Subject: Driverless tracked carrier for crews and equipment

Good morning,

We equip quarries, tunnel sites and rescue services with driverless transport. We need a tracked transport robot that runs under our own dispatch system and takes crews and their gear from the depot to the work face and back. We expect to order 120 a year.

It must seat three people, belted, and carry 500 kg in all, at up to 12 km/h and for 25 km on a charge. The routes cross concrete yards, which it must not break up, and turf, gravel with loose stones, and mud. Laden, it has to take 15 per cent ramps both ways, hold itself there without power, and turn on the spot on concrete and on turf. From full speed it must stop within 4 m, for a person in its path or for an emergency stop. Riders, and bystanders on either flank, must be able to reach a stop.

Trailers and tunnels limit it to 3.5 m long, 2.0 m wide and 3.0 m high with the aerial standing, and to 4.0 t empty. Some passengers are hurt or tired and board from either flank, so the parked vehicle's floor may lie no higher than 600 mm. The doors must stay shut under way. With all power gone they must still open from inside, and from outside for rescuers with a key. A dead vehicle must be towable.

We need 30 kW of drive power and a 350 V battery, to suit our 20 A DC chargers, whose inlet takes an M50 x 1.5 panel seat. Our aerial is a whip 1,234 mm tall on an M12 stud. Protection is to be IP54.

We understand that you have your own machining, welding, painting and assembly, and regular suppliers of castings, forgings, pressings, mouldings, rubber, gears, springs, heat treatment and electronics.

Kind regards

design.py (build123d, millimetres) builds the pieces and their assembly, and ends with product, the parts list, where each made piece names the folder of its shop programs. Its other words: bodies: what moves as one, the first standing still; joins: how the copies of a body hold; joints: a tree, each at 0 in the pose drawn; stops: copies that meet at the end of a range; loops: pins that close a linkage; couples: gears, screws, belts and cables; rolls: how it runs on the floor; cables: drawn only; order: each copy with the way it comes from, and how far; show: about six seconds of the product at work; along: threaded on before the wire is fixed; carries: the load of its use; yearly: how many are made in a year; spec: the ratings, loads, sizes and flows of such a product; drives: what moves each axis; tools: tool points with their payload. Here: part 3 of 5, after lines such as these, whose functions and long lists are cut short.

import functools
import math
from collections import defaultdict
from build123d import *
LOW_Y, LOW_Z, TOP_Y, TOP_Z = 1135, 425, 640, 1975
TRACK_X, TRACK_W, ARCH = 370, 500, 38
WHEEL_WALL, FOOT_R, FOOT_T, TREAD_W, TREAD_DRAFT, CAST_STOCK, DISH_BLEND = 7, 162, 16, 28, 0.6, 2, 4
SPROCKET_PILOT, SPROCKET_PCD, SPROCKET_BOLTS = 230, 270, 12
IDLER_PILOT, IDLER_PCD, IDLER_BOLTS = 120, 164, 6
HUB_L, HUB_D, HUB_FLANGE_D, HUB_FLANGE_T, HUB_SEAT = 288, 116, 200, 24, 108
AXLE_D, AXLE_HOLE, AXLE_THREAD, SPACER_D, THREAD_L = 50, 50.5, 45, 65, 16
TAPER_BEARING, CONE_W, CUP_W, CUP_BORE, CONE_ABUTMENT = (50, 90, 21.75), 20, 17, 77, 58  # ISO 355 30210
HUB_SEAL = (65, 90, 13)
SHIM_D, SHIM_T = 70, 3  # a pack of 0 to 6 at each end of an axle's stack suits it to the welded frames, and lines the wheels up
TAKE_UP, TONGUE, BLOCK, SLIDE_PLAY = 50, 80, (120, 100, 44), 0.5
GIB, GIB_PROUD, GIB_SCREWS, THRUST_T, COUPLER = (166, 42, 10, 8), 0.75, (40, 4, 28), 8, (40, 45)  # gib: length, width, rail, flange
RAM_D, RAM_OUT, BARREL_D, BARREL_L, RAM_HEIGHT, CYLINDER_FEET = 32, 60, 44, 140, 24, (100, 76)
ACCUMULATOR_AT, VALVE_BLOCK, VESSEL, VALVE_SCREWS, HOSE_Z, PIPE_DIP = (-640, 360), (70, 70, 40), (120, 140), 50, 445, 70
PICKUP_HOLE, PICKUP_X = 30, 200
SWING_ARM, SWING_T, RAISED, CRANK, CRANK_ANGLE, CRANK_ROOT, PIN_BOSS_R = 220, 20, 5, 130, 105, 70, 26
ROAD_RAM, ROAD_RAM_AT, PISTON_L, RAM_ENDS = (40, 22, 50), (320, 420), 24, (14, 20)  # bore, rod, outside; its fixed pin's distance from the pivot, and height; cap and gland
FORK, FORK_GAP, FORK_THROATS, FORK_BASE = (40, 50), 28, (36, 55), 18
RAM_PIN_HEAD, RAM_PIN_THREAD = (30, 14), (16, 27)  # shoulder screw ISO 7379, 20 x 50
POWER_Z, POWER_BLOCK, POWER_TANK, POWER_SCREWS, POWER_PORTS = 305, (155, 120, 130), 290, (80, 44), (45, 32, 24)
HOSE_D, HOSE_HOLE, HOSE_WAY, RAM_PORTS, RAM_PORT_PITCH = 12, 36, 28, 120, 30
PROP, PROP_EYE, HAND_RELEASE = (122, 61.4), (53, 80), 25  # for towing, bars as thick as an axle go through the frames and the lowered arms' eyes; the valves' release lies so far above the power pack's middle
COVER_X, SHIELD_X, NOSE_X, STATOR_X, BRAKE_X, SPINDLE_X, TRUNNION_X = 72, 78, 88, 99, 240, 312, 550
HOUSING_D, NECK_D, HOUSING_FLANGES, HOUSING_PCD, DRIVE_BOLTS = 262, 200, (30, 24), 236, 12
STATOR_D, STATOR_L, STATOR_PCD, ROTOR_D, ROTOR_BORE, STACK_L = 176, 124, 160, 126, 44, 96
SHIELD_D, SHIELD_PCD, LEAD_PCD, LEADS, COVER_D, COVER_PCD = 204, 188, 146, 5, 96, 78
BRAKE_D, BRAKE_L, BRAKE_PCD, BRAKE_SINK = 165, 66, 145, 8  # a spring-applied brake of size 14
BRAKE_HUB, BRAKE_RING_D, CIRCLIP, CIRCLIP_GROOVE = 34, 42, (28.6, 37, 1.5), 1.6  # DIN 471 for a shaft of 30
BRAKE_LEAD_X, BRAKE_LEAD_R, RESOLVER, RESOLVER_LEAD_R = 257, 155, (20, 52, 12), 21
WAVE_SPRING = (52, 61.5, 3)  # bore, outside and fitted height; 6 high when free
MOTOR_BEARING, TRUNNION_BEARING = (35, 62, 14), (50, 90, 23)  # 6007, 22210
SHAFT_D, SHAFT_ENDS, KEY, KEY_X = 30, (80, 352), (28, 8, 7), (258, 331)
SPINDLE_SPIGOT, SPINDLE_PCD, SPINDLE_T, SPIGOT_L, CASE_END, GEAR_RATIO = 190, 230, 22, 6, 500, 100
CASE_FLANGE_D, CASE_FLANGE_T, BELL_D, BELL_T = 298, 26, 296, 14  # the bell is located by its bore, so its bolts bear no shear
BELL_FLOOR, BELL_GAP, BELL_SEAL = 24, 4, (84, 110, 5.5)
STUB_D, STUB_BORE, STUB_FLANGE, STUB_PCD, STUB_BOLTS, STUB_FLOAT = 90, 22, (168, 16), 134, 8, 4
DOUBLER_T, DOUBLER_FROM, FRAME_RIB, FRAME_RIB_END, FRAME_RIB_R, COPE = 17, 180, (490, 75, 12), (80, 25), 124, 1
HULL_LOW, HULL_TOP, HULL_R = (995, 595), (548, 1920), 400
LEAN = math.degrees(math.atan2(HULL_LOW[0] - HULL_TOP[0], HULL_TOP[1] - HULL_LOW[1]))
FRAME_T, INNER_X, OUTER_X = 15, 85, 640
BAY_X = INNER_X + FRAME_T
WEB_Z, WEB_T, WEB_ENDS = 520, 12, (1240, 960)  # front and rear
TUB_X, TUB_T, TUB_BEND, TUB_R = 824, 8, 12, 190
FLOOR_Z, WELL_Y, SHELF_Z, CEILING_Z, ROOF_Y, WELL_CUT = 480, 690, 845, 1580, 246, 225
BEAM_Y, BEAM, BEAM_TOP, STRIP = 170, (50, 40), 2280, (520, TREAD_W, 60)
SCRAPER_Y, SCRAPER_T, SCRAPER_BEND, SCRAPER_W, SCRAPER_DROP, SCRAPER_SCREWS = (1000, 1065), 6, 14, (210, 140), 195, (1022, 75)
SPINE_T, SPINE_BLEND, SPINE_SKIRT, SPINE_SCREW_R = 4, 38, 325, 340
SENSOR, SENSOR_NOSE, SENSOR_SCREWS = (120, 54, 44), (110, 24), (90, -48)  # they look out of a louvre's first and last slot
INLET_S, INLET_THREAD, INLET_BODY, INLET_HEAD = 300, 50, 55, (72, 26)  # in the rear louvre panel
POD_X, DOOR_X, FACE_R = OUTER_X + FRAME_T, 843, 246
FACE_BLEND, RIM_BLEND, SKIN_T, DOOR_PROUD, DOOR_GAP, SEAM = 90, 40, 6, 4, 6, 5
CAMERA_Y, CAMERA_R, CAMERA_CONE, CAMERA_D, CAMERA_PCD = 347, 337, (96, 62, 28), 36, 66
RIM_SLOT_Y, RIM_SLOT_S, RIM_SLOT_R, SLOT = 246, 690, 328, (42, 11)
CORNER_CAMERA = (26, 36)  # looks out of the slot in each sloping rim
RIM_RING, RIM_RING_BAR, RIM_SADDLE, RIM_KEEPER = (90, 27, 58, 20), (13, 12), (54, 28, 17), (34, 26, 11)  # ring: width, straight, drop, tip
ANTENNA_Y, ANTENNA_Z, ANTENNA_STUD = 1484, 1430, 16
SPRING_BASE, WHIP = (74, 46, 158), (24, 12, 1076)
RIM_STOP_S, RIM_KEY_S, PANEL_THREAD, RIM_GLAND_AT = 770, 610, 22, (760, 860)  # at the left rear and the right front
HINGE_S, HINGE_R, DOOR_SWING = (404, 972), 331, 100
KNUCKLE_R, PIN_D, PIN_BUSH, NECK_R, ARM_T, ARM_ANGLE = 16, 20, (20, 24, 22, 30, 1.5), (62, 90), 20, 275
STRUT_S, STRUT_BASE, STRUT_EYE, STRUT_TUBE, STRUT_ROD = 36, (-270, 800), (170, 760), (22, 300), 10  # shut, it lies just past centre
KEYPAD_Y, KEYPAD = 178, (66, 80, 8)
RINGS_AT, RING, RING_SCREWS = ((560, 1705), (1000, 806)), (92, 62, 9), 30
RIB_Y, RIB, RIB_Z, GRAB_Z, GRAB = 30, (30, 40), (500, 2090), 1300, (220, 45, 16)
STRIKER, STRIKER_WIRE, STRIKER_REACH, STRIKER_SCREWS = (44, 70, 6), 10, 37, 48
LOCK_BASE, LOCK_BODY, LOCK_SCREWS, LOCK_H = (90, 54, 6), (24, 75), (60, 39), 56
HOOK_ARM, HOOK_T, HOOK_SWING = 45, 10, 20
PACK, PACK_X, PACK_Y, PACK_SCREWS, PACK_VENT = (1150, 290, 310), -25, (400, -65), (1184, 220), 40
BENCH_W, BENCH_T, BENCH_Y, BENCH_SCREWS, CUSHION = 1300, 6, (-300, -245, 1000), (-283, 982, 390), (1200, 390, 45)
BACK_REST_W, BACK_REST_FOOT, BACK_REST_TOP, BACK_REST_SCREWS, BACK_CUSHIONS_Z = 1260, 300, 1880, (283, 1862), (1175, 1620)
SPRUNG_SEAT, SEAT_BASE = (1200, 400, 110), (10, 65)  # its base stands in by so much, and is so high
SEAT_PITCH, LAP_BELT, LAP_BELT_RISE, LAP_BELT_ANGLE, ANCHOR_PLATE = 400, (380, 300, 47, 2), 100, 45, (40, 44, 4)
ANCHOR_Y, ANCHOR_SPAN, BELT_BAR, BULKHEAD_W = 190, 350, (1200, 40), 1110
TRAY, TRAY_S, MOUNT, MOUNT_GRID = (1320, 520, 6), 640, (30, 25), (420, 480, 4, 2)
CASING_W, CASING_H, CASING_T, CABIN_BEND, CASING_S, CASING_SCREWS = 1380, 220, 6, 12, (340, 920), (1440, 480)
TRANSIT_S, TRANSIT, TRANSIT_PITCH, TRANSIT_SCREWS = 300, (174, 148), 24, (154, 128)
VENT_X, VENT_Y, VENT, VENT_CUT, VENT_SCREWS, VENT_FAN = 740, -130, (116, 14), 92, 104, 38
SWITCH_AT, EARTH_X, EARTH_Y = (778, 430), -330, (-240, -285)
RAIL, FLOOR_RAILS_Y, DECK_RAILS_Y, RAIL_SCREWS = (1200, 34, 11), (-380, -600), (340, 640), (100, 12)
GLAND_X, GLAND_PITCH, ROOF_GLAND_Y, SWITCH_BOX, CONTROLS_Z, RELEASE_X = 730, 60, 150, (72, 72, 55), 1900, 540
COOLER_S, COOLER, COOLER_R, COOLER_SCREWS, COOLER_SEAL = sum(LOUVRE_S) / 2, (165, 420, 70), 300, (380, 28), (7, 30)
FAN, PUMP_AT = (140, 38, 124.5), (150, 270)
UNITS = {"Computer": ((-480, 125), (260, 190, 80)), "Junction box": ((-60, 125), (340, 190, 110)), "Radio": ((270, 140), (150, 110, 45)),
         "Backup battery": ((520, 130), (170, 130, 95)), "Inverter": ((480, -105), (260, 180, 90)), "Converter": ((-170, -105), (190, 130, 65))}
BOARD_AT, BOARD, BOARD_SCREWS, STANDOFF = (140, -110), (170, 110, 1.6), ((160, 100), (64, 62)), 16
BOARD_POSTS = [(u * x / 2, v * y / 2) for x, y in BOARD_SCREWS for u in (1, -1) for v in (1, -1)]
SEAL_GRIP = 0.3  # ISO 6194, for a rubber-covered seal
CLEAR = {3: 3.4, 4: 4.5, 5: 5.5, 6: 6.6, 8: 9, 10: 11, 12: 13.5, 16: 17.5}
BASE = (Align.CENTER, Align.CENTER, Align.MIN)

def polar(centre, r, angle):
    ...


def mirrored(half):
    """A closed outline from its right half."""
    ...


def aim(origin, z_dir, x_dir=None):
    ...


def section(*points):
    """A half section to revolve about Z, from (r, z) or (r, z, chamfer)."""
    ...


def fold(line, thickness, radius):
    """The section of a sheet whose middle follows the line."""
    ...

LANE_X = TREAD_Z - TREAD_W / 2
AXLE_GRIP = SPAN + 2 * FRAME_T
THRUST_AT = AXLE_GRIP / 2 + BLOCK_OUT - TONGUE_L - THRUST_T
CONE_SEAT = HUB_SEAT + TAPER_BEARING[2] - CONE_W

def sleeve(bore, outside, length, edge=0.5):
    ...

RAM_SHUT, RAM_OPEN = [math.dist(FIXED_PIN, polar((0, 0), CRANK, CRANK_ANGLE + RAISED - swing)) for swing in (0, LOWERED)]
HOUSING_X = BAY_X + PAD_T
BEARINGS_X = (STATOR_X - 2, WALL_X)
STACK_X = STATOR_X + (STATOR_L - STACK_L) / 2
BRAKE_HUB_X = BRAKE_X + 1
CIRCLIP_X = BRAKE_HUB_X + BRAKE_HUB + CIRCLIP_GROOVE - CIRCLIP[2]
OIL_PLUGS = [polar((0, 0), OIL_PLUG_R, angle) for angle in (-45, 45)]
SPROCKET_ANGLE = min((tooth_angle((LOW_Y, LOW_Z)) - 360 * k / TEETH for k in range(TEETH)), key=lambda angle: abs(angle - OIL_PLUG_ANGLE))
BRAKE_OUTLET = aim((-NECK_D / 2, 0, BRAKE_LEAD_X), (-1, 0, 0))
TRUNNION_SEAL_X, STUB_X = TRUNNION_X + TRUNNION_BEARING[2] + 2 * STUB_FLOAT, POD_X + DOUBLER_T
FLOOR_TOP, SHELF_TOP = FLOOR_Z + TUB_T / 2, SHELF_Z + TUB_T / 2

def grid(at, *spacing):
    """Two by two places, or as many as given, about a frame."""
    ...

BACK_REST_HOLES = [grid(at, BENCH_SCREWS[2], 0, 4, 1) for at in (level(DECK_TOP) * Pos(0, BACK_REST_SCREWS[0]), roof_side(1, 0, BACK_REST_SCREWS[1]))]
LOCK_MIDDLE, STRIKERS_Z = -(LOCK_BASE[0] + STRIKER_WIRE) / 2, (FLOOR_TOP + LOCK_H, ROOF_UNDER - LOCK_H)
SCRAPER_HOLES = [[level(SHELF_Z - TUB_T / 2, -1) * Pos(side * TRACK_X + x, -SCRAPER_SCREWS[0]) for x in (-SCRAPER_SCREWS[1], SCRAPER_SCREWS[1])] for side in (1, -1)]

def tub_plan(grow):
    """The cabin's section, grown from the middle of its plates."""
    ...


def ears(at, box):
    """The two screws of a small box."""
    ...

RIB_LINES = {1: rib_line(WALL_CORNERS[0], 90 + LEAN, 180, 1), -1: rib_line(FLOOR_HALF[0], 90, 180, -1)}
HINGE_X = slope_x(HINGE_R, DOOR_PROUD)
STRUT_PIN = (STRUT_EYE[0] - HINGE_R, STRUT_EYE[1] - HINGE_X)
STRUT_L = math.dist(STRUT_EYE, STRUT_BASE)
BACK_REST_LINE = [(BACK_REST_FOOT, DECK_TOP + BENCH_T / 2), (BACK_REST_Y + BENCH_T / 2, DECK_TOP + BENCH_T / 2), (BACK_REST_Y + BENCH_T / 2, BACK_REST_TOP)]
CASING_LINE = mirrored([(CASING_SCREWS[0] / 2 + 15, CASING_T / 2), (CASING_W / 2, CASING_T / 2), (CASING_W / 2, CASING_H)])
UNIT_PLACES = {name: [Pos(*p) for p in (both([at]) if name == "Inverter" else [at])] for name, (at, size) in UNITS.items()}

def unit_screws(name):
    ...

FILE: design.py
def make_back_rest():
    """Stands upright from the deck to the roof, so that it also keeps the cargo off the riders."""
    with BuildPart() as back:
        extrude(fold(BACK_REST_LINE, BENCH_T, CABIN_BEND), BACK_REST_W / 2, both=True)
        with Locations(*[p * Pos(0, 0, BENCH_T) for row in BACK_REST_HOLES for p in row]):
            Hole(CLEAR[6] / 2 + 0.5, BENCH_T)
    return back.part


def make_electrics_casing():
    """Covers the tray; air passes in below and out above."""
    with BuildPart() as casing:
        extrude(fold(CASING_LINE, CASING_T, CABIN_BEND), (CASING_S[1] - CASING_S[0]) / 2, both=True)
        with Locations(aim((0, CASING_T, 0), (0, 1, 0), (1, 0, 0))), GridLocations(*CASING_SCREWS, 2, 2):
            Hole(CLEAR[6] / 2 + 0.5, CASING_T)
    return casing.part


def make_tray():
    with BuildPart() as tray:
        with BuildSketch():
            RectangleRounded(TRAY[0], TRAY[1], 15)
        extrude(amount=TRAY[2])
        with GridLocations(*MOUNT_GRID):
            Hole(CLEAR[8] / 2)
        with Locations(*[p for name, spots in UNIT_PLACES.items() for at in spots for p in grid(at, *unit_screws(name))]):
            Hole(3)
        with Locations((EARTH_X, EARTH_Y[0])):
            Hole(3)
        with Locations(BOARD_AT), Locations(*BOARD_POSTS):
            Hole(1.5)
    return tray.part


def make_safety_board():
    with BuildPart() as board:
        with BuildSketch():
            Rectangle(BOARD[0], BOARD[1])
        extrude(amount=BOARD[2])
        with Locations(*BOARD_POSTS):
            Hole(1.6)
    return board.part


# ---------------------------------------------------------------- bought parts

COARSE = {3: 0.5, 4: 0.7, 5: 0.8, 6: 1, 8: 1.25, 10: 1.5, 12: 1.75, 16: 2, 20: 2.5}
CAP_HEAD, BUTTON_HEAD = {3: 5.5, 4: 7, 6: 10, 8: 13, 10: 16, 12: 18, 16: 24, 20: 30}, {5: 9.5, 6: 10.5, 8: 14}
HEX_HEAD = {6: (10, 4), 8: (13, 5.3)}
GLAND, SMALL_GLAND, CAMERA_BACK, SOCKET, PANEL_BODY = (20, 27, 22, 11, 8), (12, 17, 16, 6, 6), 40, (16, 12, 26), 45
EDGE_SEAL, SEAM_SEAL = (20, 18.5), (6.7, 8)
SOCKETS = {"Computer": 20, "Junction box": 14, "Radio": 3, "Backup battery": 1, "Inverter": 9, "Converter": 3}


def make_bolt(d, length):
    with BuildPart() as bolt:
        revolve(section((0, -length), (d / 2, -length, 0.6), (d / 2, 0), (0, 0)), Axis.Z)
        with BuildSketch():
            RegularPolygon(HEX_HEAD[d][0] / 2, 6, major_radius=False)
        extrude(amount=HEX_HEAD[d][1])
    return bolt.part


def make_screw(kind, d, length):
    if kind == "Hex":
        return make_bolt(d, length)
    with BuildPart() as screw:
        if kind == "Cap":
            head, top = [(CAP_HEAD[d] / 2, 0), (CAP_HEAD[d] / 2, d, d / 10)], d
        elif kind == "Button":
            head, top = [(BUTTON_HEAD[d] / 2, 0), (BUTTON_HEAD[d] / 2, d / 10), (0.7 * d, 0.4 * d), (0.4 * d, 0.55 * d)], 0.55 * d
        else:
            head, top = [(1.12 * d, 0)], 0
        revolve(section((0, -length), (d / 2, -length, 0.1 * min(d, 6)), (d / 2, 0 if top else -0.62 * d), *head, (0, top)), Axis.Z)
        with BuildSketch(Plane.XY.offset(top)):
            RegularPolygon(0.4 * d if kind == "Cap" else 0.3 * d, 6, major_radius=False)
        extrude(amount=-0.4 * d, mode=Mode.SUBTRACT)
    return screw.part


def make_nut(d, flats, hexagon, height):
    with BuildPart() as nut:
        with BuildSketch():
            RegularPolygon(flats / 2, 6, major_radius=False)
        extrude(amount=hexagon)
        Cylinder(0.43 * flats, height, align=BASE)
        Hole(d / 2)
    return nut.part


def make_locknut(thread, outside, width):
    with BuildPart() as nut:
        revolve(section((thread / 2, 0), (outside / 2, 0, 1), (outside / 2, width, 2), (thread / 2, width)), Axis.Z)
        with PolarLocations(outside / 2, 4):
            Box(5, 6, 3 * width, mode=Mode.SUBTRACT)
    return nut.part


def make_inner_ring(bore, outside, width):
    return sleeve(bore, bore + 0.42 * (outside - bore), width, 0.3)


def make_outer_ring(bore, outside, width):
    return sleeve(bore + 0.42 * (outside - bore) + 0.06, outside, width, 0.3)


def make_floating_ring(size, inner):
    """A ring of a bearing that floats; the rolling row, which locates one ring by the other, goes with the inner one."""
    bore, outside, width = size
    with BuildPart() as ring:
        add((make_inner_ring if inner else make_outer_ring)(*size))
        with Locations((0, 0, width / 2)):
            Torus((bore + 0.42 * (outside - bore)) / 2, width / 4 + 0.03 * (not inner), mode=Mode.ADD if inner else Mode.SUBTRACT)
    return ring.part


def make_cone():
    """With its rollers. The cup's back face is at z = 0."""
    with BuildPart() as cone:
        with Locations((0, 0, TAPER_BEARING[2] - CONE_W)):
            add(sleeve(TAPER_BEARING[0], CUP_BORE - 0.06, CONE_W, 0.3))
    return cone.part


def make_cup():
    return sleeve(CUP_BORE, TAPER_BEARING[1], CUP_W, 0.3)


def make_hub_seal():
    """Drawn free: its rubber grips both shaft and bore."""
    bore, outside, width = HUB_SEAL
    return sleeve(bore - SEAL_GRIP, outside + SEAL_GRIP, width)


def make_bush(bore, outside, length, flange, lip):
    """Its flange stands on z = 0; it comes oversize, for an H7 seat."""
    r = outside / 2 + 0.025
    with BuildPart() as bush:
        revolve(section((bore / 2 + 0.03, -length), (r, -length, 0.5), (r, 0), (flange / 2, 0), (flange / 2, lip), (bore / 2 + 0.03, lip, 0.5)), Axis.Z)
    return bush.part


def make_cylinder_barrel():
    with BuildPart() as barrel:
        Box(CYLINDER_FEET[0] + 24, CYLINDER_FEET[1] + 24, 10, align=BASE)
        with Locations(aim((-BARREL_L / 2, 0, RAM_HEIGHT), (1, 0, 0))):
            Cylinder(BARREL_D / 2, BARREL_L, align=BASE)
            Cylinder(5, BARREL_L + 18, align=BASE)  # the hose's union
            Cylinder(RAM_D / 2 + 0.03, BARREL_L - 10, align=BASE, mode=Mode.SUBTRACT)
        with GridLocations(*CYLINDER_FEET, 2, 2):
            Hole(CLEAR[10] / 2)
    return barrel.part


def make_cylinder_ram():
    with BuildPart() as ram:
        Cylinder(RAM_D / 2, RAM_OUT + BARREL_L / 2, align=BASE)
        Cylinder(8, 32)
    return ram.part


def make_rod_coupler():
    """A floating joint, which keeps side loads off the ram; its ball and slide are not drawn."""
    d, length = COUPLER
    with BuildPart() as coupler:
        revolve(section((0, -16), (8, -16, 1), (8, 0), (d / 2, 0, 2), (d / 2, length - 16, 2), (RAM_D / 2, length - 16), (RAM_D / 2, length), (0, length)), Axis.Z)
        with Locations((0, 0, length)):
            Hole(8, 18)
    return coupler.part


def make_gib():
    """The tongue runs on y = 0, and the flange lies on the frame at z = 0."""
    length, width, rail, flange = GIB
    with BuildPart() as gib:
        with BuildSketch(Plane.YZ):
            Polygon((0, -FRAME_T - GIB_PROUD), (rail, -FRAME_T - GIB_PROUD), (rail, 0), (width, 0), (width, flange), (0, flange), align=None)
        extrude(amount=length / 2, both=True)
        with Locations((0, GIB_SCREWS[2], flange)), GridLocations(GIB_SCREWS[0], 0, GIB_SCREWS[1], 1):
            CounterSinkHole(CLEAR[8] / 2, 1.12 * 8, flange, 90)
    return gib.part


def make_circlip():
    bore, outside, thick = CIRCLIP
    with BuildPart() as clip:
        with BuildSketch():
            Circle(outside / 2)
            Circle(bore / 2, mode=Mode.SUBTRACT)
            Rectangle(outside, 3, align=(Align.MAX, Align.CENTER), mode=Mode.SUBTRACT)
        extrude(amount=thick)
    return clip.part


def make_stub_plug():
    r = STUB_BORE / 2 + 0.2
    with BuildPart() as plug:
        revolve(section((0, -12), (r, -12, 1.5), (r, 0), (r + 4, 0), (r + 4, 4, 1.5), (0, 4)), Axis.Z)
    return plug.part


def make_accumulator():
    """A track's recoil spring: a gas vessel on the block that feeds both cylinders, with filler, gauge and relief valve."""
    d, length = VESSEL
    with BuildPart() as accumulator:
        with Locations(aim((VALVE_BLOCK[0] / 2 + 6, 0, d / 2 + 2), (1, 0, 0))):
            Cylinder(d / 2, length, align=BASE)
        fillet(accumulator.edges().filter_by(GeomType.CIRCLE), 25)
        Box(*VALVE_BLOCK, align=BASE)
        with Locations(aim((VALVE_BLOCK[0] / 2, 0, VALVE_BLOCK[2] - 12), (1, 0, 0))):
            Cylinder(11, 20, align=BASE)
        Cylinder(15, VALVE_BLOCK[2] + 20, align=BASE)
        with Locations((0, 0, VALVE_BLOCK[2])), GridLocations(VALVE_SCREWS, VALVE_SCREWS, 2, 2):
            CounterBoreHole(CLEAR[8] / 2, 7.5, 8)
    return accumulator.part


PISTON_Z = FORK_THROATS[0] + RAM_ENDS[0]
GLAND_Z = PISTON_Z + PISTON_L + RAM_OPEN - RAM_SHUT
PORT_SEATS = [aim((0, ROAD_RAM[2] / 2, RAM_PORTS + k * RAM_PORT_PITCH / 2), (0, 1, 0)) for k in (-1, 1)]


def fork(throat, base):
    """A ram's end: its pin lies along Y through the origin, and its base toward +Z."""
    high, wide = FORK
    with BuildPart() as clevis:
        with BuildSketch(Plane.XZ):
            Circle(high / 2)
            Rectangle(high, throat + base, align=(Align.CENTER, Align.MIN))
            Circle(PIN_D / 2 + 0.03, mode=Mode.SUBTRACT)
        extrude(amount=wide / 2, both=True)
        Box(2 * high, FORK_GAP, 2 * throat, mode=Mode.SUBTRACT)
    return clevis.part


def make_road_ram_barrel():
    """From its fixed pin along Z. Cap and gland stop the piston, and with it the swing arm; the ways to both ends start at two bosses side by side."""
    bore, rod, outside = ROAD_RAM
    top = GLAND_Z + RAM_ENDS[1]
    with BuildPart() as barrel:
        add(fork(FORK_THROATS[0], RAM_ENDS[0]))
        revolve(section((0, FORK_THROATS[0]), (outside / 2, FORK_THROATS[0], 2), (outside / 2, top, 2), (rod / 2 + 0.05, top), (rod / 2 + 0.05, GLAND_Z),
                        (bore / 2, GLAND_Z), (bore / 2, PISTON_Z), (0, PISTON_Z)), Axis.Z)
        with Locations(*[at * Pos(0, 0, -3) for at in PORT_SEATS]):
            Cylinder(9, 15, align=BASE)
    return barrel.part


def make_road_ram_rod():
    """Drawn in, as it stands in its barrel; its fork screws on, and sets how far the wheels come down."""
    (bore, d, _), neck = ROAD_RAM, RAM_SHUT - FORK_THROATS[1] - FORK_BASE
    with BuildPart() as rod:
        revolve(section((0, PISTON_Z), (bore / 2 - 0.05, PISTON_Z), (bore / 2 - 0.05, PISTON_Z + PISTON_L), (d / 2, PISTON_Z + PISTON_L), (d / 2, neck), (0, neck)), Axis.Z)
        with Locations(Pos(0, 0, RAM_SHUT) * Rot(180, 0, 0)):
            add(fork(FORK_THROATS[1], FORK_BASE))
    return rod.part


def make_ram_pin():
    (head, high), (d, length), tip = RAM_PIN_HEAD, RAM_PIN_THREAD, -FORK[1] - RAM_PIN_THREAD[1]
    with BuildPart() as pin:
        revolve(section((0, tip), (d / 2, tip, 1), (d / 2, tip + length), (PIN_D / 2, tip + length, 0.5), (PIN_D / 2, 0), (head / 2, 0), (head / 2, high, 1), (0, high)), Axis.Z)
        with BuildSketch(Plane.XY.offset(high)):
            RegularPolygon(5, 6, major_radius=False)
        extrude(amount=-high / 2, mode=Mode.SUBTRACT)
    return pin.part


POWER_SEATS = grid(aim((INNER_X, 0, 0), (1, 0, 0), (0, 1, 0)), *POWER_SCREWS)


def make_power_pack():
    """A valve block that hangs on one inner frame, with tank, pump and motor behind it and the accumulator ahead."""
    d, length = VESSEL
    with BuildPart() as pack:
        with Locations(aim((0, -POWER_BLOCK[1] / 2 - length, 0), (0, 1, 0))):
            Cylinder(d / 2, length + POWER_BLOCK[1] + POWER_TANK, align=BASE)
        fillet(pack.edges().sort_by(Axis.Y)[0], 25)
        with Locations((INNER_X - POWER_BLOCK[0] / 2, 0)):
            Box(*POWER_BLOCK)
        with Locations(aim((INNER_X, 0, HAND_RELEASE), (1, 0, 0))):  # the valves' release screw lies in it
            Hole(8, 12)
        with Locations(*POWER_SEATS):
            Hole(5, 20)
    return pack.part


PICKUP_POST_L = PICKUP_X - TRACK_X + THRUST_AT
PICKUP_POST = Pos(math.sqrt(2) * PICKUP_HOLE, 0, -PICKUP_POST_L) * Rot(180, 0, 0)


def make_speed_pickup():
    """Counts the bolt holes in the idler's hub; a post ties it to the thrust plate."""
    with BuildPart() as pickup:
        Cylinder(SPACER_D / 2 + 10, 16, align=BASE)
        with Locations(PICKUP_POST):
            Cylinder(7, PICKUP_POST_L, align=(Align.CENTER, Align.CENTER, Align.MAX))
            Hole(4, 25)
        Box(IDLER_PCD / 2 + 10, 22, 16, align=(Align.MIN, Align.CENTER, Align.MIN))
        with Locations((IDLER_PCD / 2, 0, -12)):
            Cylinder(6, TRACK_X - FOOT_T / 2 - HUB_FLANGE_T - PICKUP_X + 10, align=BASE)
        Hole(SPACER_D / 2 + 0.2)
    return pickup.part


def make_rubber_mount():
    with BuildPart() as mount:
        Cylinder(MOUNT[0] / 2, MOUNT[1], align=BASE)
        Cylinder(4, 2 * TUB_T)
        with Locations((0, 0, MOUNT[1])):
            Hole(4, 10)
    return mount.part


def make_stator():
    """Comes potted in a closed water jacket, with its leads and both hoses at the inner end."""
    r, head, gap = STATOR_D / 2, (STATOR_L - STACK_L) / 2, ROTOR_D / 2 + 1
    with BuildPart() as stator:
        revolve(section((gap + 4, 0, 3), (r, 0, 1), (r, STATOR_L, 1), (gap + 4, STATOR_L, 3), (gap + 4, STATOR_L - head), (gap, STATOR_L - head),
                        (gap, head), (gap + 4, head)), Axis.Z)
        with Locations((0, 0, STATOR_L)), PolarLocations(STATOR_PCD / 2, 6):
            Hole(3, 15)
    return stator.part


def make_brake():
    """Its friction plate is at z = 0."""
    with BuildPart() as brake:
        Cylinder(BRAKE_D / 2, BRAKE_L, align=BASE)
        Hole(26)
        with Locations((0, 0, BRAKE_L)), PolarLocations(BRAKE_PCD / 2, 3, 30):
            CounterBoreHole(CLEAR[8] / 2, 7, BRAKE_SINK)
    return brake.part


def keyed_hub(outside, length, reach=0):
    with BuildPart() as hub:
        Cylinder(outside / 2, length, align=BASE)
        if reach:
            Cylinder(18, reach, align=BASE)
        with BuildSketch():
            Circle(SHAFT_D / 2)
            Rectangle(SHAFT_D / 2 + 3.3, KEY[1], align=(Align.MIN, Align.CENTER))
        extrude(amount=length - 4 * bool(reach), mode=Mode.SUBTRACT)
    return hub.part


def make_brake_disc():
    return keyed_hub(51.8, BRAKE_HUB)


def make_key():
    with BuildPart() as key:
        with BuildSketch():
            SlotOverall(KEY[0], KEY[1])
        extrude(amount=KEY[2])
    return key.part


CASE_X = TRACK_X - FOOT_T / 2 - CASE_FLANGE_T


def make_hub_spindle():
    """z is the distance from the vehicle's middle, as for the hub's case."""
    with BuildPart() as spindle:
        revolve(section((28.1, SPINDLE_X - SPIGOT_L + 1), (SPINDLE_SPIGOT / 2 - 0.02, SPINDLE_X - SPIGOT_L + 1, 1), (SPINDLE_SPIGOT / 2 - 0.02, SPINDLE_X), (HOUSING_D / 2, SPINDLE_X),
                        (HOUSING_D / 2, SPINDLE_X + SPINDLE_T), (85, SPINDLE_X + SPINDLE_T), (85, CASE_END - 12), (28.1, CASE_END - 12)), Axis.Z)
        with Locations((0, 0, SPINDLE_X + SPINDLE_T)), PolarLocations(SPINDLE_PCD / 2, DRIVE_BOLTS, 15):
            Hole(8, SPINDLE_T)
    return spindle.part


def make_hub_case():
    """In its end lie the disconnect, which draws the sun out of mesh for towing, and the two oil plugs."""
    with BuildPart() as case:
        revolve(section((85.05, CASE_X), (CASE_FLANGE_D / 2, CASE_X), (CASE_FLANGE_D / 2, CASE_X + CASE_FLANGE_T, 1), (SPROCKET_PILOT / 2 - 0.03, CASE_X + CASE_FLANGE_T),
                        (SPROCKET_PILOT / 2 - 0.03, CASE_END, 3), (0, CASE_END), (0, CASE_END - 11.8), (85.05, CASE_END - 11.8)), Axis.Z)
        with Locations((0, 0, CASE_X + CASE_FLANGE_T)), PolarLocations(SPROCKET_PCD / 2, SPROCKET_BOLTS, 180 / SPROCKET_BOLTS):
            Hole(8, CASE_FLANGE_T)
        with BuildSketch(Plane.XY.offset(CASE_END)):
            with Locations((0, 0), *OIL_PLUGS):
                Circle(9)
                RegularPolygon(4, 6, major_radius=False, mode=Mode.SUBTRACT)
        extrude(amount=8)
    return case.part


def make_hub_sun():
    return keyed_hub(56, SHAFT_ENDS[1] + 4 - SPINDLE_X, CASE_END - 12.5 - SPINDLE_X)


def make_gland(thread, across, height, bore, shank):
    with BuildPart() as gland:
        with BuildSketch():
            RegularPolygon(across / 2, 6)
        extrude(amount=6)
        revolve(section((0, -shank), (thread / 2, -shank), (thread / 2, 0), (thread / 2 + 1, 0), (thread / 2 + 1, height, 3), (0, height)), Axis.Z)
        Hole(bore / 2)
    return gland.part


def make_grommet(hole, bore):
    """Lines a frame's hole for a lead or a hose."""
    r, lip = hole / 2 + 0.1, hole / 2 + 3.5
    with BuildPart() as grommet:
        revolve(section((hole / 2 - 1, -FRAME_T), (r, -FRAME_T), (r, 0), (lip, 0), (lip, 2), (bore / 2, 2), (bore / 2, -2)), Axis.Z)
    return grommet.part


def make_transit():
    with BuildPart() as transit:
        with BuildSketch():
            RectangleRounded(*TRANSIT, 8)
        extrude(amount=12)
        with BuildSketch():
            RectangleRounded(TRANSIT[0] - 40, TRANSIT[1] - 10, 8)
        extrude(amount=-TUB_T)
        with GridLocations(TRANSIT_PITCH, TRANSIT_PITCH, 5, 5):
            Hole(6)
        with GridLocations(*TRANSIT_SCREWS, 2, 2):
            Hole(CLEAR[6] / 2)
    return transit.part


COOLER_SEATS = grid(aim((INNER_X, 0, 0), (1, 0, 0), (0, 1, 0)), *COOLER_SCREWS)
FAN_SEATS = [Pos(0, y * (FAN[0] + 20) / 2, COOLER[2] / 2) for y in (1, -1)]

def make_cooler():
    """A finned block that takes two fans: the radiator or the brake resistor. It hangs on one inner frame, and a sponge strip shuts the gap to the other."""
    with BuildPart() as cooler:
        with Locations((INNER_X - COOLER[0] / 2, 0)):
            Box(*COOLER)
        with GridLocations(0, 14, 1, 23):
            Box(110, 8, COOLER[2], mode=Mode.SUBTRACT)
        with Locations(*COOLER_SEATS):
            Hole(4, 14)
        with Locations(*FAN_SEATS), GridLocations(FAN[2], FAN[2], 2, 2):
            Hole(2, 12)
    return cooler.part


def make_cooler_seal():
    """Drawn free."""
    with BuildPart() as seal:
        Box(COOLER_SEAL[0], COOLER[1], COOLER_SEAL[1], align=(Align.MAX, Align.CENTER, Align.MIN))
    return seal.part


def make_fan():
    """Blows toward +Z."""
    with BuildPart() as fan:
        with BuildSketch():
            RectangleRounded(FAN[0], FAN[0], 8)
            Circle(FAN[0] / 2 - 4, mode=Mode.SUBTRACT)
            Circle(26)
            with PolarLocations(45, 7):
                Rectangle(48, 4, rotation=20)
        extrude(amount=FAN[1])
        with GridLocations(FAN[2], FAN[2], 2, 2):
            Hole(CLEAR[4] / 2)
    return fan.part


def make_pump():
    with BuildPart() as pump:
        Box(86, 50, 14, align=BASE)
        Cylinder(32, 125, align=BASE)
        with Locations(*[aim((x * 25, 0, 105), (x, 0, 0)) for x in (1, -1)]):
            Cylinder(7, 25, align=BASE)
        with Locations(Rot(180, 0, 0)), GridLocations(60, 0, 2, 1):
            Hole(4, 13)
    return pump.part


def sockets(name):
    """Where a unit's plugs stand on its lid."""
    count, rows = SOCKETS[name], 1 + (SOCKETS[name] > 3)
    return [p * Pos(0, 0, UNITS[name][1][2]) for p in GridLocations(SOCKET[2], 2 * SOCKET[2], math.ceil(count / rows), rows).local_locations][:count]


def make_unit(name):
    """A cased unit with two mounting ears and keyed sockets."""
    length, width, height = UNITS[name][1]
    with BuildPart() as unit:
        with BuildSketch():
            RectangleRounded(length, width, 8)
        extrude(amount=height)
        Box(length + 40, width - 10, 5, align=BASE)
        with Locations(*sockets(name)):
            Cylinder(SOCKET[0] / 2, SOCKET[1], align=BASE)
        with GridLocations(*unit_screws(name), 2, 2):
            Hole(CLEAR[6] / 2)
    return unit.part


PACK_SOCKETS = [aim((PACK[0] / 2, y, 110), (1, 0, 0)) for y in (-60, 0, 60)]


def make_pack():
    with BuildPart() as pack:
        Box(*PACK, align=BASE)
        fillet(pack.edges().filter_by(Axis.Z), 15)
        Box(PACK_SCREWS[0] + 30, PACK_SCREWS[1] + 36, 17, align=BASE)
        with Locations(*PACK_SOCKETS):
            Cylinder(14, 25, align=BASE)
        with GridLocations(*PACK_SCREWS, 2, 2):  # ISO 273 coarse
            Hole(5)
        with Locations(Pos(-PACK_X, 0) * Rot(180, 0, 0)):  # the burst vent, in its gasket
            Hole(PACK_VENT / 2, 5)
    return pack.part


def make_cushion():
    with BuildPart() as cushion:
        Box(*CUSHION, align=BASE)
        fillet(cushion.edges().group_by(Axis.Z)[-1], 20)
    return cushion.part


def make_sprung_seat():
    """A cushion on a scissor frame, whose springs and dampers lie inside a bellows; drawn as one."""
    (length, depth, height), (inset, base) = SPRUNG_SEAT, SEAT_BASE
    with BuildPart() as seat:
        Box(length - 2 * inset, depth - 2 * inset, base, align=BASE)
        with Locations((0, 0, base)):
            Box(length, depth, height - base, align=BASE)
        fillet(seat.edges().group_by(Axis.Z)[-1], 20)
    return seat.part


def make_cargo_rail():
    with BuildPart() as rail:
        Box(*RAIL, align=BASE)
        with Locations((0, 0, 8)):
            Box(RAIL[0], 18, RAIL[2], align=BASE, mode=Mode.SUBTRACT)
            with GridLocations(RAIL_SCREWS[0], 0, RAIL_SCREWS[1], 1):
                CounterSinkHole(CLEAR[6] / 2, 1.12 * 6, 8, 90)
    return rail.part


def switch_box(grip):
    """A small box with two ears, and on it a mushroom, or a bar of that size to turn or pull."""
    top = SWITCH_BOX[2] + 14
    with BuildPart() as box:
        Box(*SWITCH_BOX, align=BASE)
        Box(SWITCH_BOX[0] + 40, 30, 4, align=BASE)
        Cylinder(11, top, align=BASE)
        if grip:
            with Locations((0, 0, top)):
                Box(*grip, align=BASE)
        else:
            revolve(section((0, top), (20, top), (20, top + 12, 5), (0, top + 12)), Axis.Z)
        with Locations(*ears(Location(), SWITCH_BOX)):
            Hole(CLEAR[6] / 2)
    return box.part


def panel_device(*head):
    """Goes through a hole in the rim; a nut holds it from behind."""
    with BuildPart() as device:
        revolve(section((0, -PANEL_BODY), (PANEL_THREAD / 2, -PANEL_BODY, 1), (PANEL_THREAD / 2, 0), *head, (0, head[-1][1])), Axis.Z)
    return device.part


def make_outside_stop():
    return panel_device((15, 0), (15, 4), (11, 4), (11, 11), (20, 11), (20, 21, 4))


def make_key_release():
    """A pull handle with a lock in it."""
    with BuildPart() as handle:
        add(panel_device((16, 0), (16, 5, 2), (8, 5), (8, 20)))
        with BuildSketch(Plane.XY.offset(18)):
            SlotOverall(70, 20)
        extrude(amount=10)
    return handle.part


def make_lap_belt():
    """Buckled; it rises from its two anchor plates behind the seat, and comes out between seat and back cushion over the rider's pelvis."""
    (width, reach, band, thick), (across, along, plate) = LAP_BELT, ANCHOR_PLATE
    bight, slope = (0, LAP_BELT_RISE), 180 - LAP_BELT_ANGLE
    with BuildPart() as belt:
        with BuildSketch(Plane((0, *bight), x_dir=(1, 0, 0), z_dir=(0, *polar((0, 0), -1, 90 - LAP_BELT_ANGLE)))):
            add(fold(mirrored([(width / 2, band / 2), (width / 2, reach)]), thick, 40))
            with Locations((0, reach)):
                RectangleRounded(80, 20, 5)
        extrude(amount=band / 2, both=True)
        with BuildSketch(*[Plane.YZ.offset(side * width / 2) for side in (1, -1)]):
            add(fold([(0, along / 2), bight, polar(bight, band, slope)], band, 5))
        extrude(amount=thick / 2, both=True)
        with GridLocations(ANCHOR_SPAN, 0, 2, 1):
            Box(across, along, plate, align=BASE)
            Hole(CLEAR[12] / 2, plate)
        with GridLocations(ANCHOR_SPAN + across - plate - 1, 0, 2, 1):
            Box(plate + 1, along, along - plate, align=BASE)
    return belt.part


def make_charge_inlet():
    """With its cap shut; a nut holds it from behind."""
    r, (head, height) = INLET_THREAD / 2, INLET_HEAD
    with BuildPart() as inlet:
        revolve(section((0, -INLET_BODY), (r, -INLET_BODY, 1), (r, 0), (head / 2, 0), (head / 2, 6), (head / 2 - 4, 6), (head / 2 - 4, height, 3), (0, height)), Axis.Z)
    return inlet.part


def make_path_sensor():
    """Lidar or radar; Y points out of the louvre. Its nose fills a slot, and its window stands upright, so that it looks level along the path."""
    (width, depth, height), (across, high) = SENSOR, SENSOR_NOSE
    front, chin = -SPINE_T - 2, 1 - SPINE_T
    with BuildPart() as sensor:
        with Locations((0, front)):
            Box(width, depth, height, align=(Align.CENTER, Align.MAX, Align.CENTER))
        with BuildSketch(Plane.YZ):
            Polygon((front, -high / 2), (chin, -high / 2), (chin + high * math.tan(math.radians(LEAN)), high / 2), (front, high / 2), align=None)
        extrude(amount=across / 2, both=True)
        with Locations((0, SENSOR_SCREWS[1])), GridLocations(SENSOR_SCREWS[0], 0, 2, 1):
            Hole(CLEAR[6] / 2)
    return sensor.part


def make_corner_camera():
    """Its window lies flush in a slot of the rim and looks out at 45 degrees, so that it sees across the front of its track."""
    d, back = CORNER_CAMERA
    with BuildPart() as camera:
        with BuildSketch():
            SlotOverall(SLOT[0] - 1, SLOT[1] - 1)
        extrude(amount=-SKIN_T)
        with BuildSketch(Plane.XY.offset(-SKIN_T)):
            SlotOverall(SLOT[0] + 14, d + 4)
        extrude(amount=-3)
        revolve(section((0, -back), (d / 2, -back, 2), (d / 2, -SKIN_T - 1), (4, -SKIN_T - 1), (4, 0), (2.5, 1.2), (0, 1.6)), Axis.Z)
    return camera.part


def make_vent(depth):
    """A filter that is changed from the cabin; its body reaches that far above the roof, under the pod's rim."""
    with BuildPart() as vent:
        with BuildSketch():
            RectangleRounded(VENT[0], VENT[0], 6)
        extrude(amount=VENT[1])
        with BuildSketch():
            RectangleRounded(VENT_CUT - 1, VENT_CUT - 1, 8)
        extrude(amount=-TUB_T - depth)
        with GridLocations(VENT_SCREWS, VENT_SCREWS, 2, 2):
            Hole(CLEAR[4] / 2)
    return vent.part


def make_standoff():
    with BuildPart() as post:
        with BuildSketch():
            RegularPolygon(2.75, 6, major_radius=False)
        extrude(amount=STANDOFF)
        Cylinder(1.5, 2 * TRAY[2])
        with Locations((0, 0, STANDOFF)):
            Hole(1.5, 7)
    return post.part


HOOK_PIVOT = aim((-HOOK_ARM, 0, LOCK_H), (0, 1, 0))


def make_lock_case():
    """X points out of the cabin; the striker's bar stops on its cheeks."""
    with BuildPart() as case:
        with Locations((LOCK_MIDDLE, 0)):
            Box(*LOCK_BASE, align=BASE)
            Box(LOCK_BASE[0], *LOCK_BODY, align=BASE)
            with GridLocations(*LOCK_SCREWS, 2, 2):
                Hole(CLEAR[8] / 2)
        with Locations((0, 0, 2 * LOCK_BASE[2])):
            Box(2 * HOOK_ARM + 30, HOOK_T + 0.4, LOCK_H + 3, align=BASE, mode=Mode.SUBTRACT)
        with Locations(HOOK_PIVOT):
            Cylinder(5, LOCK_BODY[0])
    return case.part


def make_lock_hook():
    """Its pivot lies on the line of pull, so no load turns it; the bar rides over its nose as the leaf slams."""
    face = STRIKER_WIRE / 2 + 0.4
    with BuildPart() as hook:
        with BuildSketch(Plane.XZ.shift_origin((0, 0, LOCK_H))):
            Polygon((-HOOK_ARM, -6), (-HOOK_ARM - 4, -10), (-30, -21), (14, -21), (24, -13), (24, -7), (face + 3, 8), (face, 8), (face, -6), align=None)
            with Locations((-HOOK_ARM, 0)):
                Circle(13)
                Circle(5.05, mode=Mode.SUBTRACT)
        extrude(amount=HOOK_T / 2, both=True)
    return hook.part


def bow(width, height, wire, radius, plane):
    """A U of round bar that stands on z = 0."""
    with BuildPart() as bar:
        with BuildLine(plane):
            FilletPolyline(*mirrored([(width / 2, 0), (width / 2, height)]), radius=radius)
        with BuildSketch():
            with Locations(plane.x_dir * width / 2):
                Circle(wire / 2)
        sweep()
    return bar.part


def make_striker():
    with BuildPart() as striker:
        Box(*STRIKER, align=BASE)
        add(bow(STRIKER[0] - STRIKER_WIRE - 2, STRIKER_REACH, STRIKER_WIRE, 6, Plane.XZ))
        with Locations((0, 0, STRIKER[2])), GridLocations(0, STRIKER_SCREWS, 1, 2):
            CounterSinkHole(CLEAR[8] / 2, 1.12 * 8, STRIKER[2], 90)
    return striker.part


def make_grab_handle():
    screws, height, bar = GRAB
    with BuildPart() as handle:
        Box(RIB[0] - 4, screws + 24, 4, align=BASE)
        add(bow(screws - 50, height, bar, 20, Plane.YZ))
        with GridLocations(0, screws, 1, 2):
            Hole(CLEAR[8] / 2)
    return handle.part


def make_edge_seal():
    """Drawn free: the shut leaves squeeze it by 30 per cent. It is hollow."""
    with BuildPart() as seal:
        with BuildSketch():
            add(tub_plan(EDGE_SEAL[0] / 2))
            add(tub_plan(-EDGE_SEAL[0] / 2), mode=Mode.SUBTRACT)
        extrude(amount=EDGE_SEAL[1])
    return seal.part


def make_seam_seal():
    """Drawn free, on the edge of a right leaf."""
    with BuildPart() as seal:
        Box(SEAM_SEAL[0], HULL_TOP[1] + TUB_R - FLOOR_Z - EDGE_SEAL[0], SEAM_SEAL[1], align=(Align.MAX, Align.MIN, Align.MAX))
    return seal.part


def make_lashing_ring():
    """A ring in its saddle, hanging toward -Y; the skin under it bears 1.5 kN."""
    width, drop, wire = RING
    half = width / 2 - wire / 2
    with BuildPart() as ring:
        with BuildLine(Plane.XY.offset(7)):
            FilletPolyline((0, 0), (half - 8, 0), (half, -24), (0, -drop - 3), (-half, -24), (8 - half, 0), (-1, 0), radius=9)
        with BuildSketch(Plane.YZ):
            with Locations((0, 7)):
                Circle(wire / 2)
        sweep()
        with BuildSketch(Plane.YZ) as saddle:
            Rectangle(22, 15, align=(Align.CENTER, Align.MIN))
            fillet(saddle.vertices().group_by(Axis.Y)[-1], 7)
        extrude(amount=24, both=True)
        with Locations(Rot(180, 0, 0)), GridLocations(RING_SCREWS, 0, 2, 1):
            Hole(3, 12.5)
    return ring.part


def make_keypad():
    with BuildPart() as pad:
        with BuildSketch():
            RectangleRounded(KEYPAD[0], KEYPAD[1], 5)
        extrude(amount=KEYPAD[2])
        with Locations((0, -16, KEYPAD[2])), GridLocations(17, 11, 3, 4):
            Box(13, 8, 3)
        with Locations(Rot(180, 0, 0)), GridLocations(0, KEYPAD[1] - 20, 1, 2):
            Hole(2, 7)
    return pad.part


def make_display():
    with BuildPart() as glass:
        Box(50, 24, 1, align=BASE)
    return glass.part


def make_camera():
    top = CAMERA_CONE[2] - 8
    with BuildPart() as camera:
        revolve(section((0, -CAMERA_BACK), (CAMERA_D / 2, -CAMERA_BACK, 2), (CAMERA_D / 2, top), (13, top), (10, top + 3), (0, top + 4.5)), Axis.Z)
    return camera.part


def make_rim_ring():
    """A heavy, blunt ring in its saddle, hanging toward -Y over the block that keeps it from rattling."""
    (width, straight, drop, tip), (bar, thick) = RIM_RING, RIM_RING_BAR
    with BuildPart() as ring:
        with BuildSketch(Plane.XY.offset(2)) as plan:
            Polygon(*mirrored([(tip / 2, -drop - bar / 2), (width / 2, -straight), (width / 2, bar / 2)]), align=None)
            with BuildSketch(mode=Mode.PRIVATE) as eye:
                add(plan.sketch_local)
                offset(amount=-bar)
                fillet(eye.vertices(), 4)
            fillet(plan.vertices(), bar)
            add(eye.sketch, mode=Mode.SUBTRACT)
        extrude(amount=thick)
        fillet(ring.edges().group_by(Axis.Z)[-1], 3.5)
        with BuildSketch(Plane.YZ) as saddle:
            Trapezoid(RIM_SADDLE[1], RIM_SADDLE[2], 75, align=(Align.CENTER, Align.MIN))
            fillet(saddle.vertices().group_by(Axis.Y)[-1], 4)
        extrude(amount=RIM_SADDLE[0] / 2, both=True)
        with BuildSketch():
            with Locations((0, -RIM_SADDLE[1] / 2 + 1)):
                Trapezoid(RIM_KEEPER[0], RIM_KEEPER[1], 80, align=(Align.CENTER, Align.MIN), rotation=180)
        extrude(amount=RIM_KEEPER[2], taper=20)
        with Locations((0, -straight, RIM_KEEPER[2])):
            Hole(3, 4)
        with Locations(Rot(180, 0, 0)), GridLocations(RING_SCREWS, 0, 2, 1):
            Hole(3, 12.5)
    return ring.part


def make_antenna():
    foot, top, height = SPRING_BASE
    ribs = [p for k in range(9) for r, z in [(foot / 2 - (foot - top) / 2 * (k / 8) ** 1.6, 4 + k * height / 9)] for p in ((r - 6, z - 4), (r, z), (r, z + 7), (r - 6, z + 11))]
    tip = height + WHIP[2]
    with BuildPart() as antenna:
        revolve(section((0, 0), *ribs, (WHIP[0] / 2, height), (WHIP[0] / 2 - 1, tip - 150), (WHIP[1] / 2, tip, 3), (0, tip)), Axis.Z)
        Cylinder(6, 2 * ANTENNA_STUD)
    return antenna.part


def swung(angle):
    """The strut's length when its leaf stands open by that angle."""
    eye = polar((HINGE_R, HINGE_X), math.hypot(*STRUT_PIN), math.degrees(math.atan2(*STRUT_PIN[::-1])) - angle)
    return math.dist(eye, STRUT_BASE)


STRUT_STROKE = swung(DOOR_SWING) - STRUT_L


def make_strut_tube():
    """From its eye at the origin along Z."""
    d, length = STRUT_TUBE
    with BuildPart() as tube:
        revolve(section((0, 0), (STRUT_ROD / 2, 0), (STRUT_ROD / 2, 24), (d / 2, 30), (d / 2, length, 2), (STRUT_ROD / 2 + 0.05, length), (STRUT_ROD / 2 + 0.05, length - 15),
                        (d / 2 - 2, length - 15), (d / 2 - 2, 38), (0, 38)), Axis.Z)
        with Locations(aim((0, 0, 0), (0, 1, 0))):
            Cylinder(10, 11.6)
            Hole(5.05)
    return tube.part


def make_strut_rod():
    piston = STRUT_TUBE[1] - 15 - STRUT_STROKE
    with BuildPart() as rod:
        revolve(section((0, piston - 12), (STRUT_TUBE[0] / 2 - 2.05, piston - 12), (STRUT_TUBE[0] / 2 - 2.05, piston), (STRUT_ROD / 2, piston), (STRUT_ROD / 2, STRUT_L), (0, STRUT_L)), Axis.Z)
        with Locations(aim((0, 0, STRUT_L), (0, 1, 0))):
            Cylinder(10, 11.6)
            Hole(5.05)
    return rod.part


def make_shoulder_screw():
    with BuildPart() as screw:
        revolve(section((0, -10), (4, -10), (4, 0), (5, 0), (5, 12), (8, 12), (8, 19, 1), (0, 19)), Axis.Z)
    return screw.part


# ---------------------------------------------------------------- places, bodies, joints and the order of assembly

ACROSS, TURNED, FLIP = Plane.YZ.location, Rot(0, 0, 180), Rot(180, 0, 0)
SIDES, ENDS, LEVELS = {"left": 1, "right": -1}, (Location(), TURNED), ("lower", "upper")
places, bodies, screw_sizes = defaultdict(list), defaultdict(list), {}
joins, joints, stops, couples, loops, drives, cables, road_rams = [], [], [], [], [], [], [], {}


def point(at):
    return [round(c, 3) + 0.0 for c in at.position]


def way(at, direction=(0, 0, 1), length=1):
    return [round(c * length, 5) + 0.0 for c in (at * Pos(*direction)).position - at.position]


def place(piece, at, body="hull"):
    places[piece].append(at)
    bodies[body].append(name := f"{piece}-{len(places[piece])}")
    return name


def join(kind, piece, *others):
    joins.extend([piece, other, kind] for other in others)


def joint(name, kind, on, at, axis, **words):
    joints.append({"name": name, "type": kind, "on": on, "moves": name, "at": point(at), "axis": axis, **words})


class Steps(list):
    """Steps of assembly; what they place belongs to their body unless another is named."""

    def __init__(self, body="hull"):
        self.body = body

    def put(self, copies, come=None, travel=0, **words):
        self.append({"put": copies, **({"from": come, "travel": travel} if come else {}), **words})

    def fit(self, piece, at, travel=0, come=(0, 0, 1), body=None, **words):
        """Places a copy, which comes from that direction of its own frame."""
        name = place(piece, at, body or self.body)
        self.put([name], way(at, come) if travel else None, travel, **words)
        return name

    def screws(self, kind, d, length, spots, body=None, room=4, singly=False):
        piece, ways = f"{kind} screw M{d}x{length}", defaultdict(list)
        screw_sizes[piece] = (kind, d, length)
        for k, at in enumerate(spots):
            ways[(k * singly, *way(at))].append(place(piece, at, body or self.body))
        for (_, *come), names in ways.items():
            self.put(names, come, length + room)

    def bearing(self, piece, at, inner, outer, travel, come=(0, 0, 1)):
        rings = [place(f"{piece} inner ring", at, inner), place(f"{piece} outer ring", at, outer)]
        self.put(rings, way(at, come), travel)
        return rings

    def group(self, name, steps, come=None, travel=0, **words):
        self.append({"group": name, "steps": steps})
        self.put(["@" + name], come, travel, **words)


def lifted(spots, height):
    return [at * Pos(0, 0, height) for at in spots]


def ring(at, pcd, count, start=0):
    return [at * p for p in PolarLocations(pcd / 2, count, start).local_locations]


def axis_frame(side, x, centre, angle=0):
    """A frame on a wheel's axis, x from the vehicle's middle: Z points out to that side."""
    return aim((side * x, *centre), (side, 0, 0), (0, *polar((0, 0), 1, angle)))


def through_axle(steps, piece, at, grip, body=None):
    steps.fit(piece, at, grip + 2 * THREAD_L, body=body)
    for turn in (Rot(), FLIP):
        steps.fit("Locknut KM9", at * turn * Pos(0, 0, grip / 2), THREAD_L + 2, body=body)


def shim_stack(steps, at, end, body):
    for turn in (Rot(), FLIP):
        steps.fit("Axle shim", at * turn * Pos(0, 0, end - SHIM_T), 10, body=body)


def build_hull(order):
    """A bar through the four tensioner windows keeps these in line; from them the welded hull is set up, the axle holes are drilled in line, and pads and doublers are faced and bored."""
    floor = order.fit("Floor pan", ACROSS)
    bulkhead = order.fit("Belt bulkhead", aim((0, ANCHOR_Y + TUB_T / 2, FLOOR_TOP), (0, -1, 0), (1, 0, 0)), 50, (0, 1, 0))
    join("weld", bulkhead, floor, order.fit("Belt bar", Pos(0, ANCHOR_Y, SHELF_TOP), 50))
    walls = [order.fit(piece, end * ACROSS, 300, (1, 0, 0)) for piece, end in zip(("Rear wall", "Front wall"), ENDS)]
    roof = order.fit("Roof", ACROSS, 300, (0, 1, 0))
    join("weld", floor, *walls)
    join("weld", roof, *walls)
    frames = {}
    for side in SIDES.values():
        inner = order.fit("Inner frame", Pos(side * (INNER_X + FRAME_T / 2) - FRAME_T / 2, 0, 0) * ACROSS, TUB_X, (0, 0, side))
        outer = order.fit("Outer frame", Pos(side * (OUTER_X + FRAME_T / 2) - FRAME_T / 2, 0, 0) * ACROSS, TUB_X - OUTER_X + 10, (0, 0, side))
        frames[side] = inner, outer
        for frame in frames[side]:
            join("weld", frame, floor, roof, *walls)
        join("weld", inner, order.fit("Drive pad", axis_frame(side, BAY_X, (LOW_Y, LOW_Z)), 20))
        ribs = [order.fit("Frame rib", ACROSS * line * Pos(0, 0, side * POD_X) * Rot(90 * side, 0, 0) * Pos(0, 0, -FRAME_RIB[2] / 2), TUB_X - POD_X + 10, (0, 1, 0))
                for line in RIB_LINES.values()]
        for rib, plate in zip(ribs, (walls[0], floor)):
            join("weld", rib, outer, plate)
        doubler = order.fit("Frame doubler", Pos(side * (POD_X + DOUBLER_T / 2) - DOUBLER_T / 2, 0, 0) * ACROSS, TUB_X - POD_X + 10, (0, 0, side))
        join("weld", doubler, outer, *ribs)
        for y in (BEAM_Y, -BEAM_Y):
            join("weld", order.fit("Cross beam", Pos(side * TRACK_X, y, BEAM_TOP), 100), inner, outer)
        for piece, end in zip(("Rear ram lug", "Front ram lug"), ENDS):
            join("weld", floor, order.fit(piece, Pos(side * TRACK_X, 0, 0) * end * ACROSS * Pos(0, 0, -SWING_T / 2), 200, (1, -1, 0)))
    for piece, end in zip(("Rear web", "Front web"), ENDS):
        join("weld", order.fit(piece, end * Pos(0, 0, WEB_Z), WEB_Z - HULL_LOW[1] + HULL_R, (0, 0, -1)), floor, *[inner for inner, _ in frames.values()])
    for side in SIDES.values():
        for turn in (Rot(), FLIP):
            for at in ring(axis_frame(side, TRACK_X, (-LOW_Y, LOW_Z)) * turn * Pos(0, 0, AXLE_GRIP / 2), 0, 2):
                order.fit("Gib", seat := at * Pos(0, (TONGUE + SLIDE_PLAY) / 2), FRAME_T + 5)
                order.screws("Countersunk", 8, 20, grid(seat * Pos(0, GIB_SCREWS[2], GIB[3]), GIB_SCREWS[0], 0, GIB_SCREWS[1], 1))
        for x in (LANE_X, -LANE_X):
            at = Pos(side * TRACK_X + x, 0, BEAM_TOP) * Rot(0, 0, 90)
            order.fit("Guide strip", at, 80)
            order.screws("Countersunk", 8, 80, lifted(grid(at, 2 * BEAM_Y, 0, 2, 1), STRIP[2] - 3))
    for end in ENDS:
        for side, holes in zip(SIDES.values(), SCRAPER_HOLES):
            order.fit("Mud scraper", end * ACROSS * Pos(0, SHELF_Z - TUB_T / 2, side * TRACK_X), 60, (0, -1, 0))
            order.screws("Cap", 8, 14, lifted([end * ACROSS * p for p in holes], SCRAPER_T))
    return frames

def build_drive(order, label, side, frame):
    name, rotor, centre = f"{label} sprocket", f"{label} rotor", (LOW_Y, LOW_Z)
    still, spun = axis_frame(side, 0, centre), axis_frame(side, 0, centre, SPROCKET_ANGLE)
    steps, spindle, lid, cap, inward = Steps(), Steps(rotor), Steps(), Steps(name), (0, 0, -1)
    shaft = spindle.fit("Motor shaft", still)
    magnets = spindle.fit("Motor rotor", still * Pos(0, 0, STACK_X), 180, inward)
    rings = [spindle.bearing("Motor bearing", still * Pos(0, 0, x), rotor, "hull", 80, (0, 0, out)) for x, out in zip(BEARINGS_X, (-1, 1))]
    keys = [still * aim((SHAFT_D / 2 - 4, 0, x), (1, 0, 0), (0, 0, 1)) for x in KEY_X]
    spindle.fit("Brake ring", still * Pos(0, 0, BEARINGS_X[1] + MOTOR_BEARING[2]), 120)
    spindle.fit("Key", keys[0], 20)
    housing = steps.fit("Motor housing", still * Pos(0, 0, HOUSING_X))
    stator = steps.fit("Motor stator", still * Pos(0, 0, STATOR_X), 200, inward)
    steps.screws("Countersunk", 6, 30, ring(still * Pos(0, 0, BRAKE_X), STATOR_PCD, 6))
    steps.group(rotor, spindle, way(still, inward), 260)
    join("press", shaft, magnets, rings[0][0], rings[1][0])
    join("glue", housing, rings[1][1])
    shield = lid.fit("End shield", still * Pos(0, 0, SHIELD_X))
    lid.fit("Wave spring", still * Pos(0, 0, BEARINGS_X[0] - WAVE_SPRING[2]), 20)
    steps.group(f"{label} end shield", lid, way(still, inward), 40)
    steps.screws("Countersunk", 6, 25, [p * FLIP for p in ring(still * Pos(0, 0, SHIELD_X), SHIELD_PCD, 6, 30)])
    join("glue", shaft, steps.fit("Resolver rotor", still * Pos(0, 0, SHAFT_ENDS[0]), 20, inward, rotor))
    join("glue", shield, steps.fit("Resolver stator", still * Pos(0, 0, SHAFT_ENDS[0]), 20, inward))
    steps.put([place("Brake", still * Pos(0, 0, BRAKE_X)), place("Brake disc", still * Pos(0, 0, BRAKE_HUB_X), rotor)], way(still), 120)
    join("snap", steps.fit("Circlip", still * Pos(0, 0, CIRCLIP_X), 85, body=rotor), shaft)
    steps.fit("Key", keys[1], 20, body=rotor)
    steps.screws("Cap", 8, 70, ring(still * Pos(0, 0, BRAKE_X + BRAKE_L - BRAKE_SINK), BRAKE_PCD, 3, 30))
    steps.fit("Small gland", still * BRAKE_OUTLET, 20)
    hub = [place("Hub spindle", still), place("Hub case", spun, name), place("Hub sun", still * Pos(0, 0, SPINDLE_X), rotor)]
    steps.put(hub, way(still), 60)
    steps.screws("Cap", 16, 45, [p * FLIP for p in ring(still * Pos(0, 0, SPINDLE_X - HOUSING_FLANGES[1]), SPINDLE_PCD, DRIVE_BOLTS, 15)], singly=True)
    middle = spun * Pos(0, 0, TRACK_X)
    sprocket = steps.fit("Sprocket", middle, 360, body=name)
    bell = cap.fit("Trunnion", middle * Pos(0, 0, FOOT_T / 2))
    inner, outer = cap.bearing("Trunnion bearing", still * Pos(0, 0, TRUNNION_X), "hull", name, 60)
    join("press", bell, outer, cap.fit("Hub seal", still * Pos(0, 0, TRUNNION_SEAL_X), 20))
    join("glue", bell, cap.fit("Bell seal", spun * Pos(0, 0, CASE_END + BELL_GAP - BELL_SEAL[2]), 125, inward))
    steps.group(f"{label} bell", cap, way(still), 240)
    steps.screws("Cap", 16, 55, ring(middle * Pos(0, 0, FOOT_T / 2 + BELL_T), SPROCKET_PCD, SPROCKET_BOLTS, 180 / SPROCKET_BOLTS), name)
    order.group(f"{label} drive", steps, path=[way(still, length=HOUSING_X - SHIELD_X + 1), [0, 800, 0]])
    order.screws("Cap", 12, 45, [p * FLIP for p in ring(still * Pos(0, 0, INNER_X), HOUSING_PCD, DRIVE_BOLTS)], room=25, singly=True)
    cover = order.fit("Motor cover", still * Pos(0, 0, COVER_X), 20, inward)
    order.screws("Countersunk", 6, 16, [p * FLIP for p in ring(still * Pos(0, 0, COVER_X), COVER_PCD, 3)])
    for pair in ((cover, shield), (shield, housing), (housing, hub[0])):
        join("glue", *pair)  # flange sealant, which parts again; the screws do the holding
    stub, flange = order.fit("Stub axle", spun * Pos(0, 0, STUB_X), 190), spun * Pos(0, 0, STUB_X + STUB_FLANGE[1])
    order.screws("Cap", 16, 45, ring(flange, STUB_PCD, STUB_BOLTS, 180 / STUB_BOLTS))
    join("press", stub, order.fit("Stub plug", flange, 20))
    for at in MOTOR_GLANDS[side]:
        order.fit("Cable gland", at, 40)
    order.fit("Small gland", RESOLVER_GLANDS[side], 20)
    join("press", frame, order.fit("Grommet", still * Pos(-BRAKE_LEAD_R, 0, INNER_X) * FLIP, 20))
    joint(name, "hinge", "hull", middle, [1, 0, 0])
    joint(rotor, "hinge", "hull", middle, [1, 0, 0])
    couples.append({"follows": rotor, "drive": name, "ratio": -GEAR_RATIO, "between": [hub[2], hub[1]], "unit": True})
    drives.append({"joint": name, "by": [stator, magnets], "rated": 5600, "peak": 8900, "speed": 500, "brake": True})
    return sprocket


def build_hub(steps, piece, at, carrier):
    """A hub with its bearings and seals; what is clamped on its axle belongs to the carrier."""
    hub = steps.fit(piece, at)
    steps.fit("Bearing spacer", at * Pos(0, 0, -CONE_SEAT), HUB_L, body=carrier)
    for face in (at, at * FLIP):
        join("press", hub, steps.bearing("Idler bearing", face * Pos(0, 0, HUB_SEAT), carrier, steps.body, 40)[1])
        join("press", hub, steps.fit("Hub seal", face * Pos(0, 0, HUB_L / 2 - HUB_SEAL[2]), 15))


def fit_spacers(steps, piece, at, carrier):
    for face in (at, at * FLIP):
        steps.fit(piece, face * Pos(0, 0, HUB_SEAT + TAPER_BEARING[2]), 18, body=carrier)
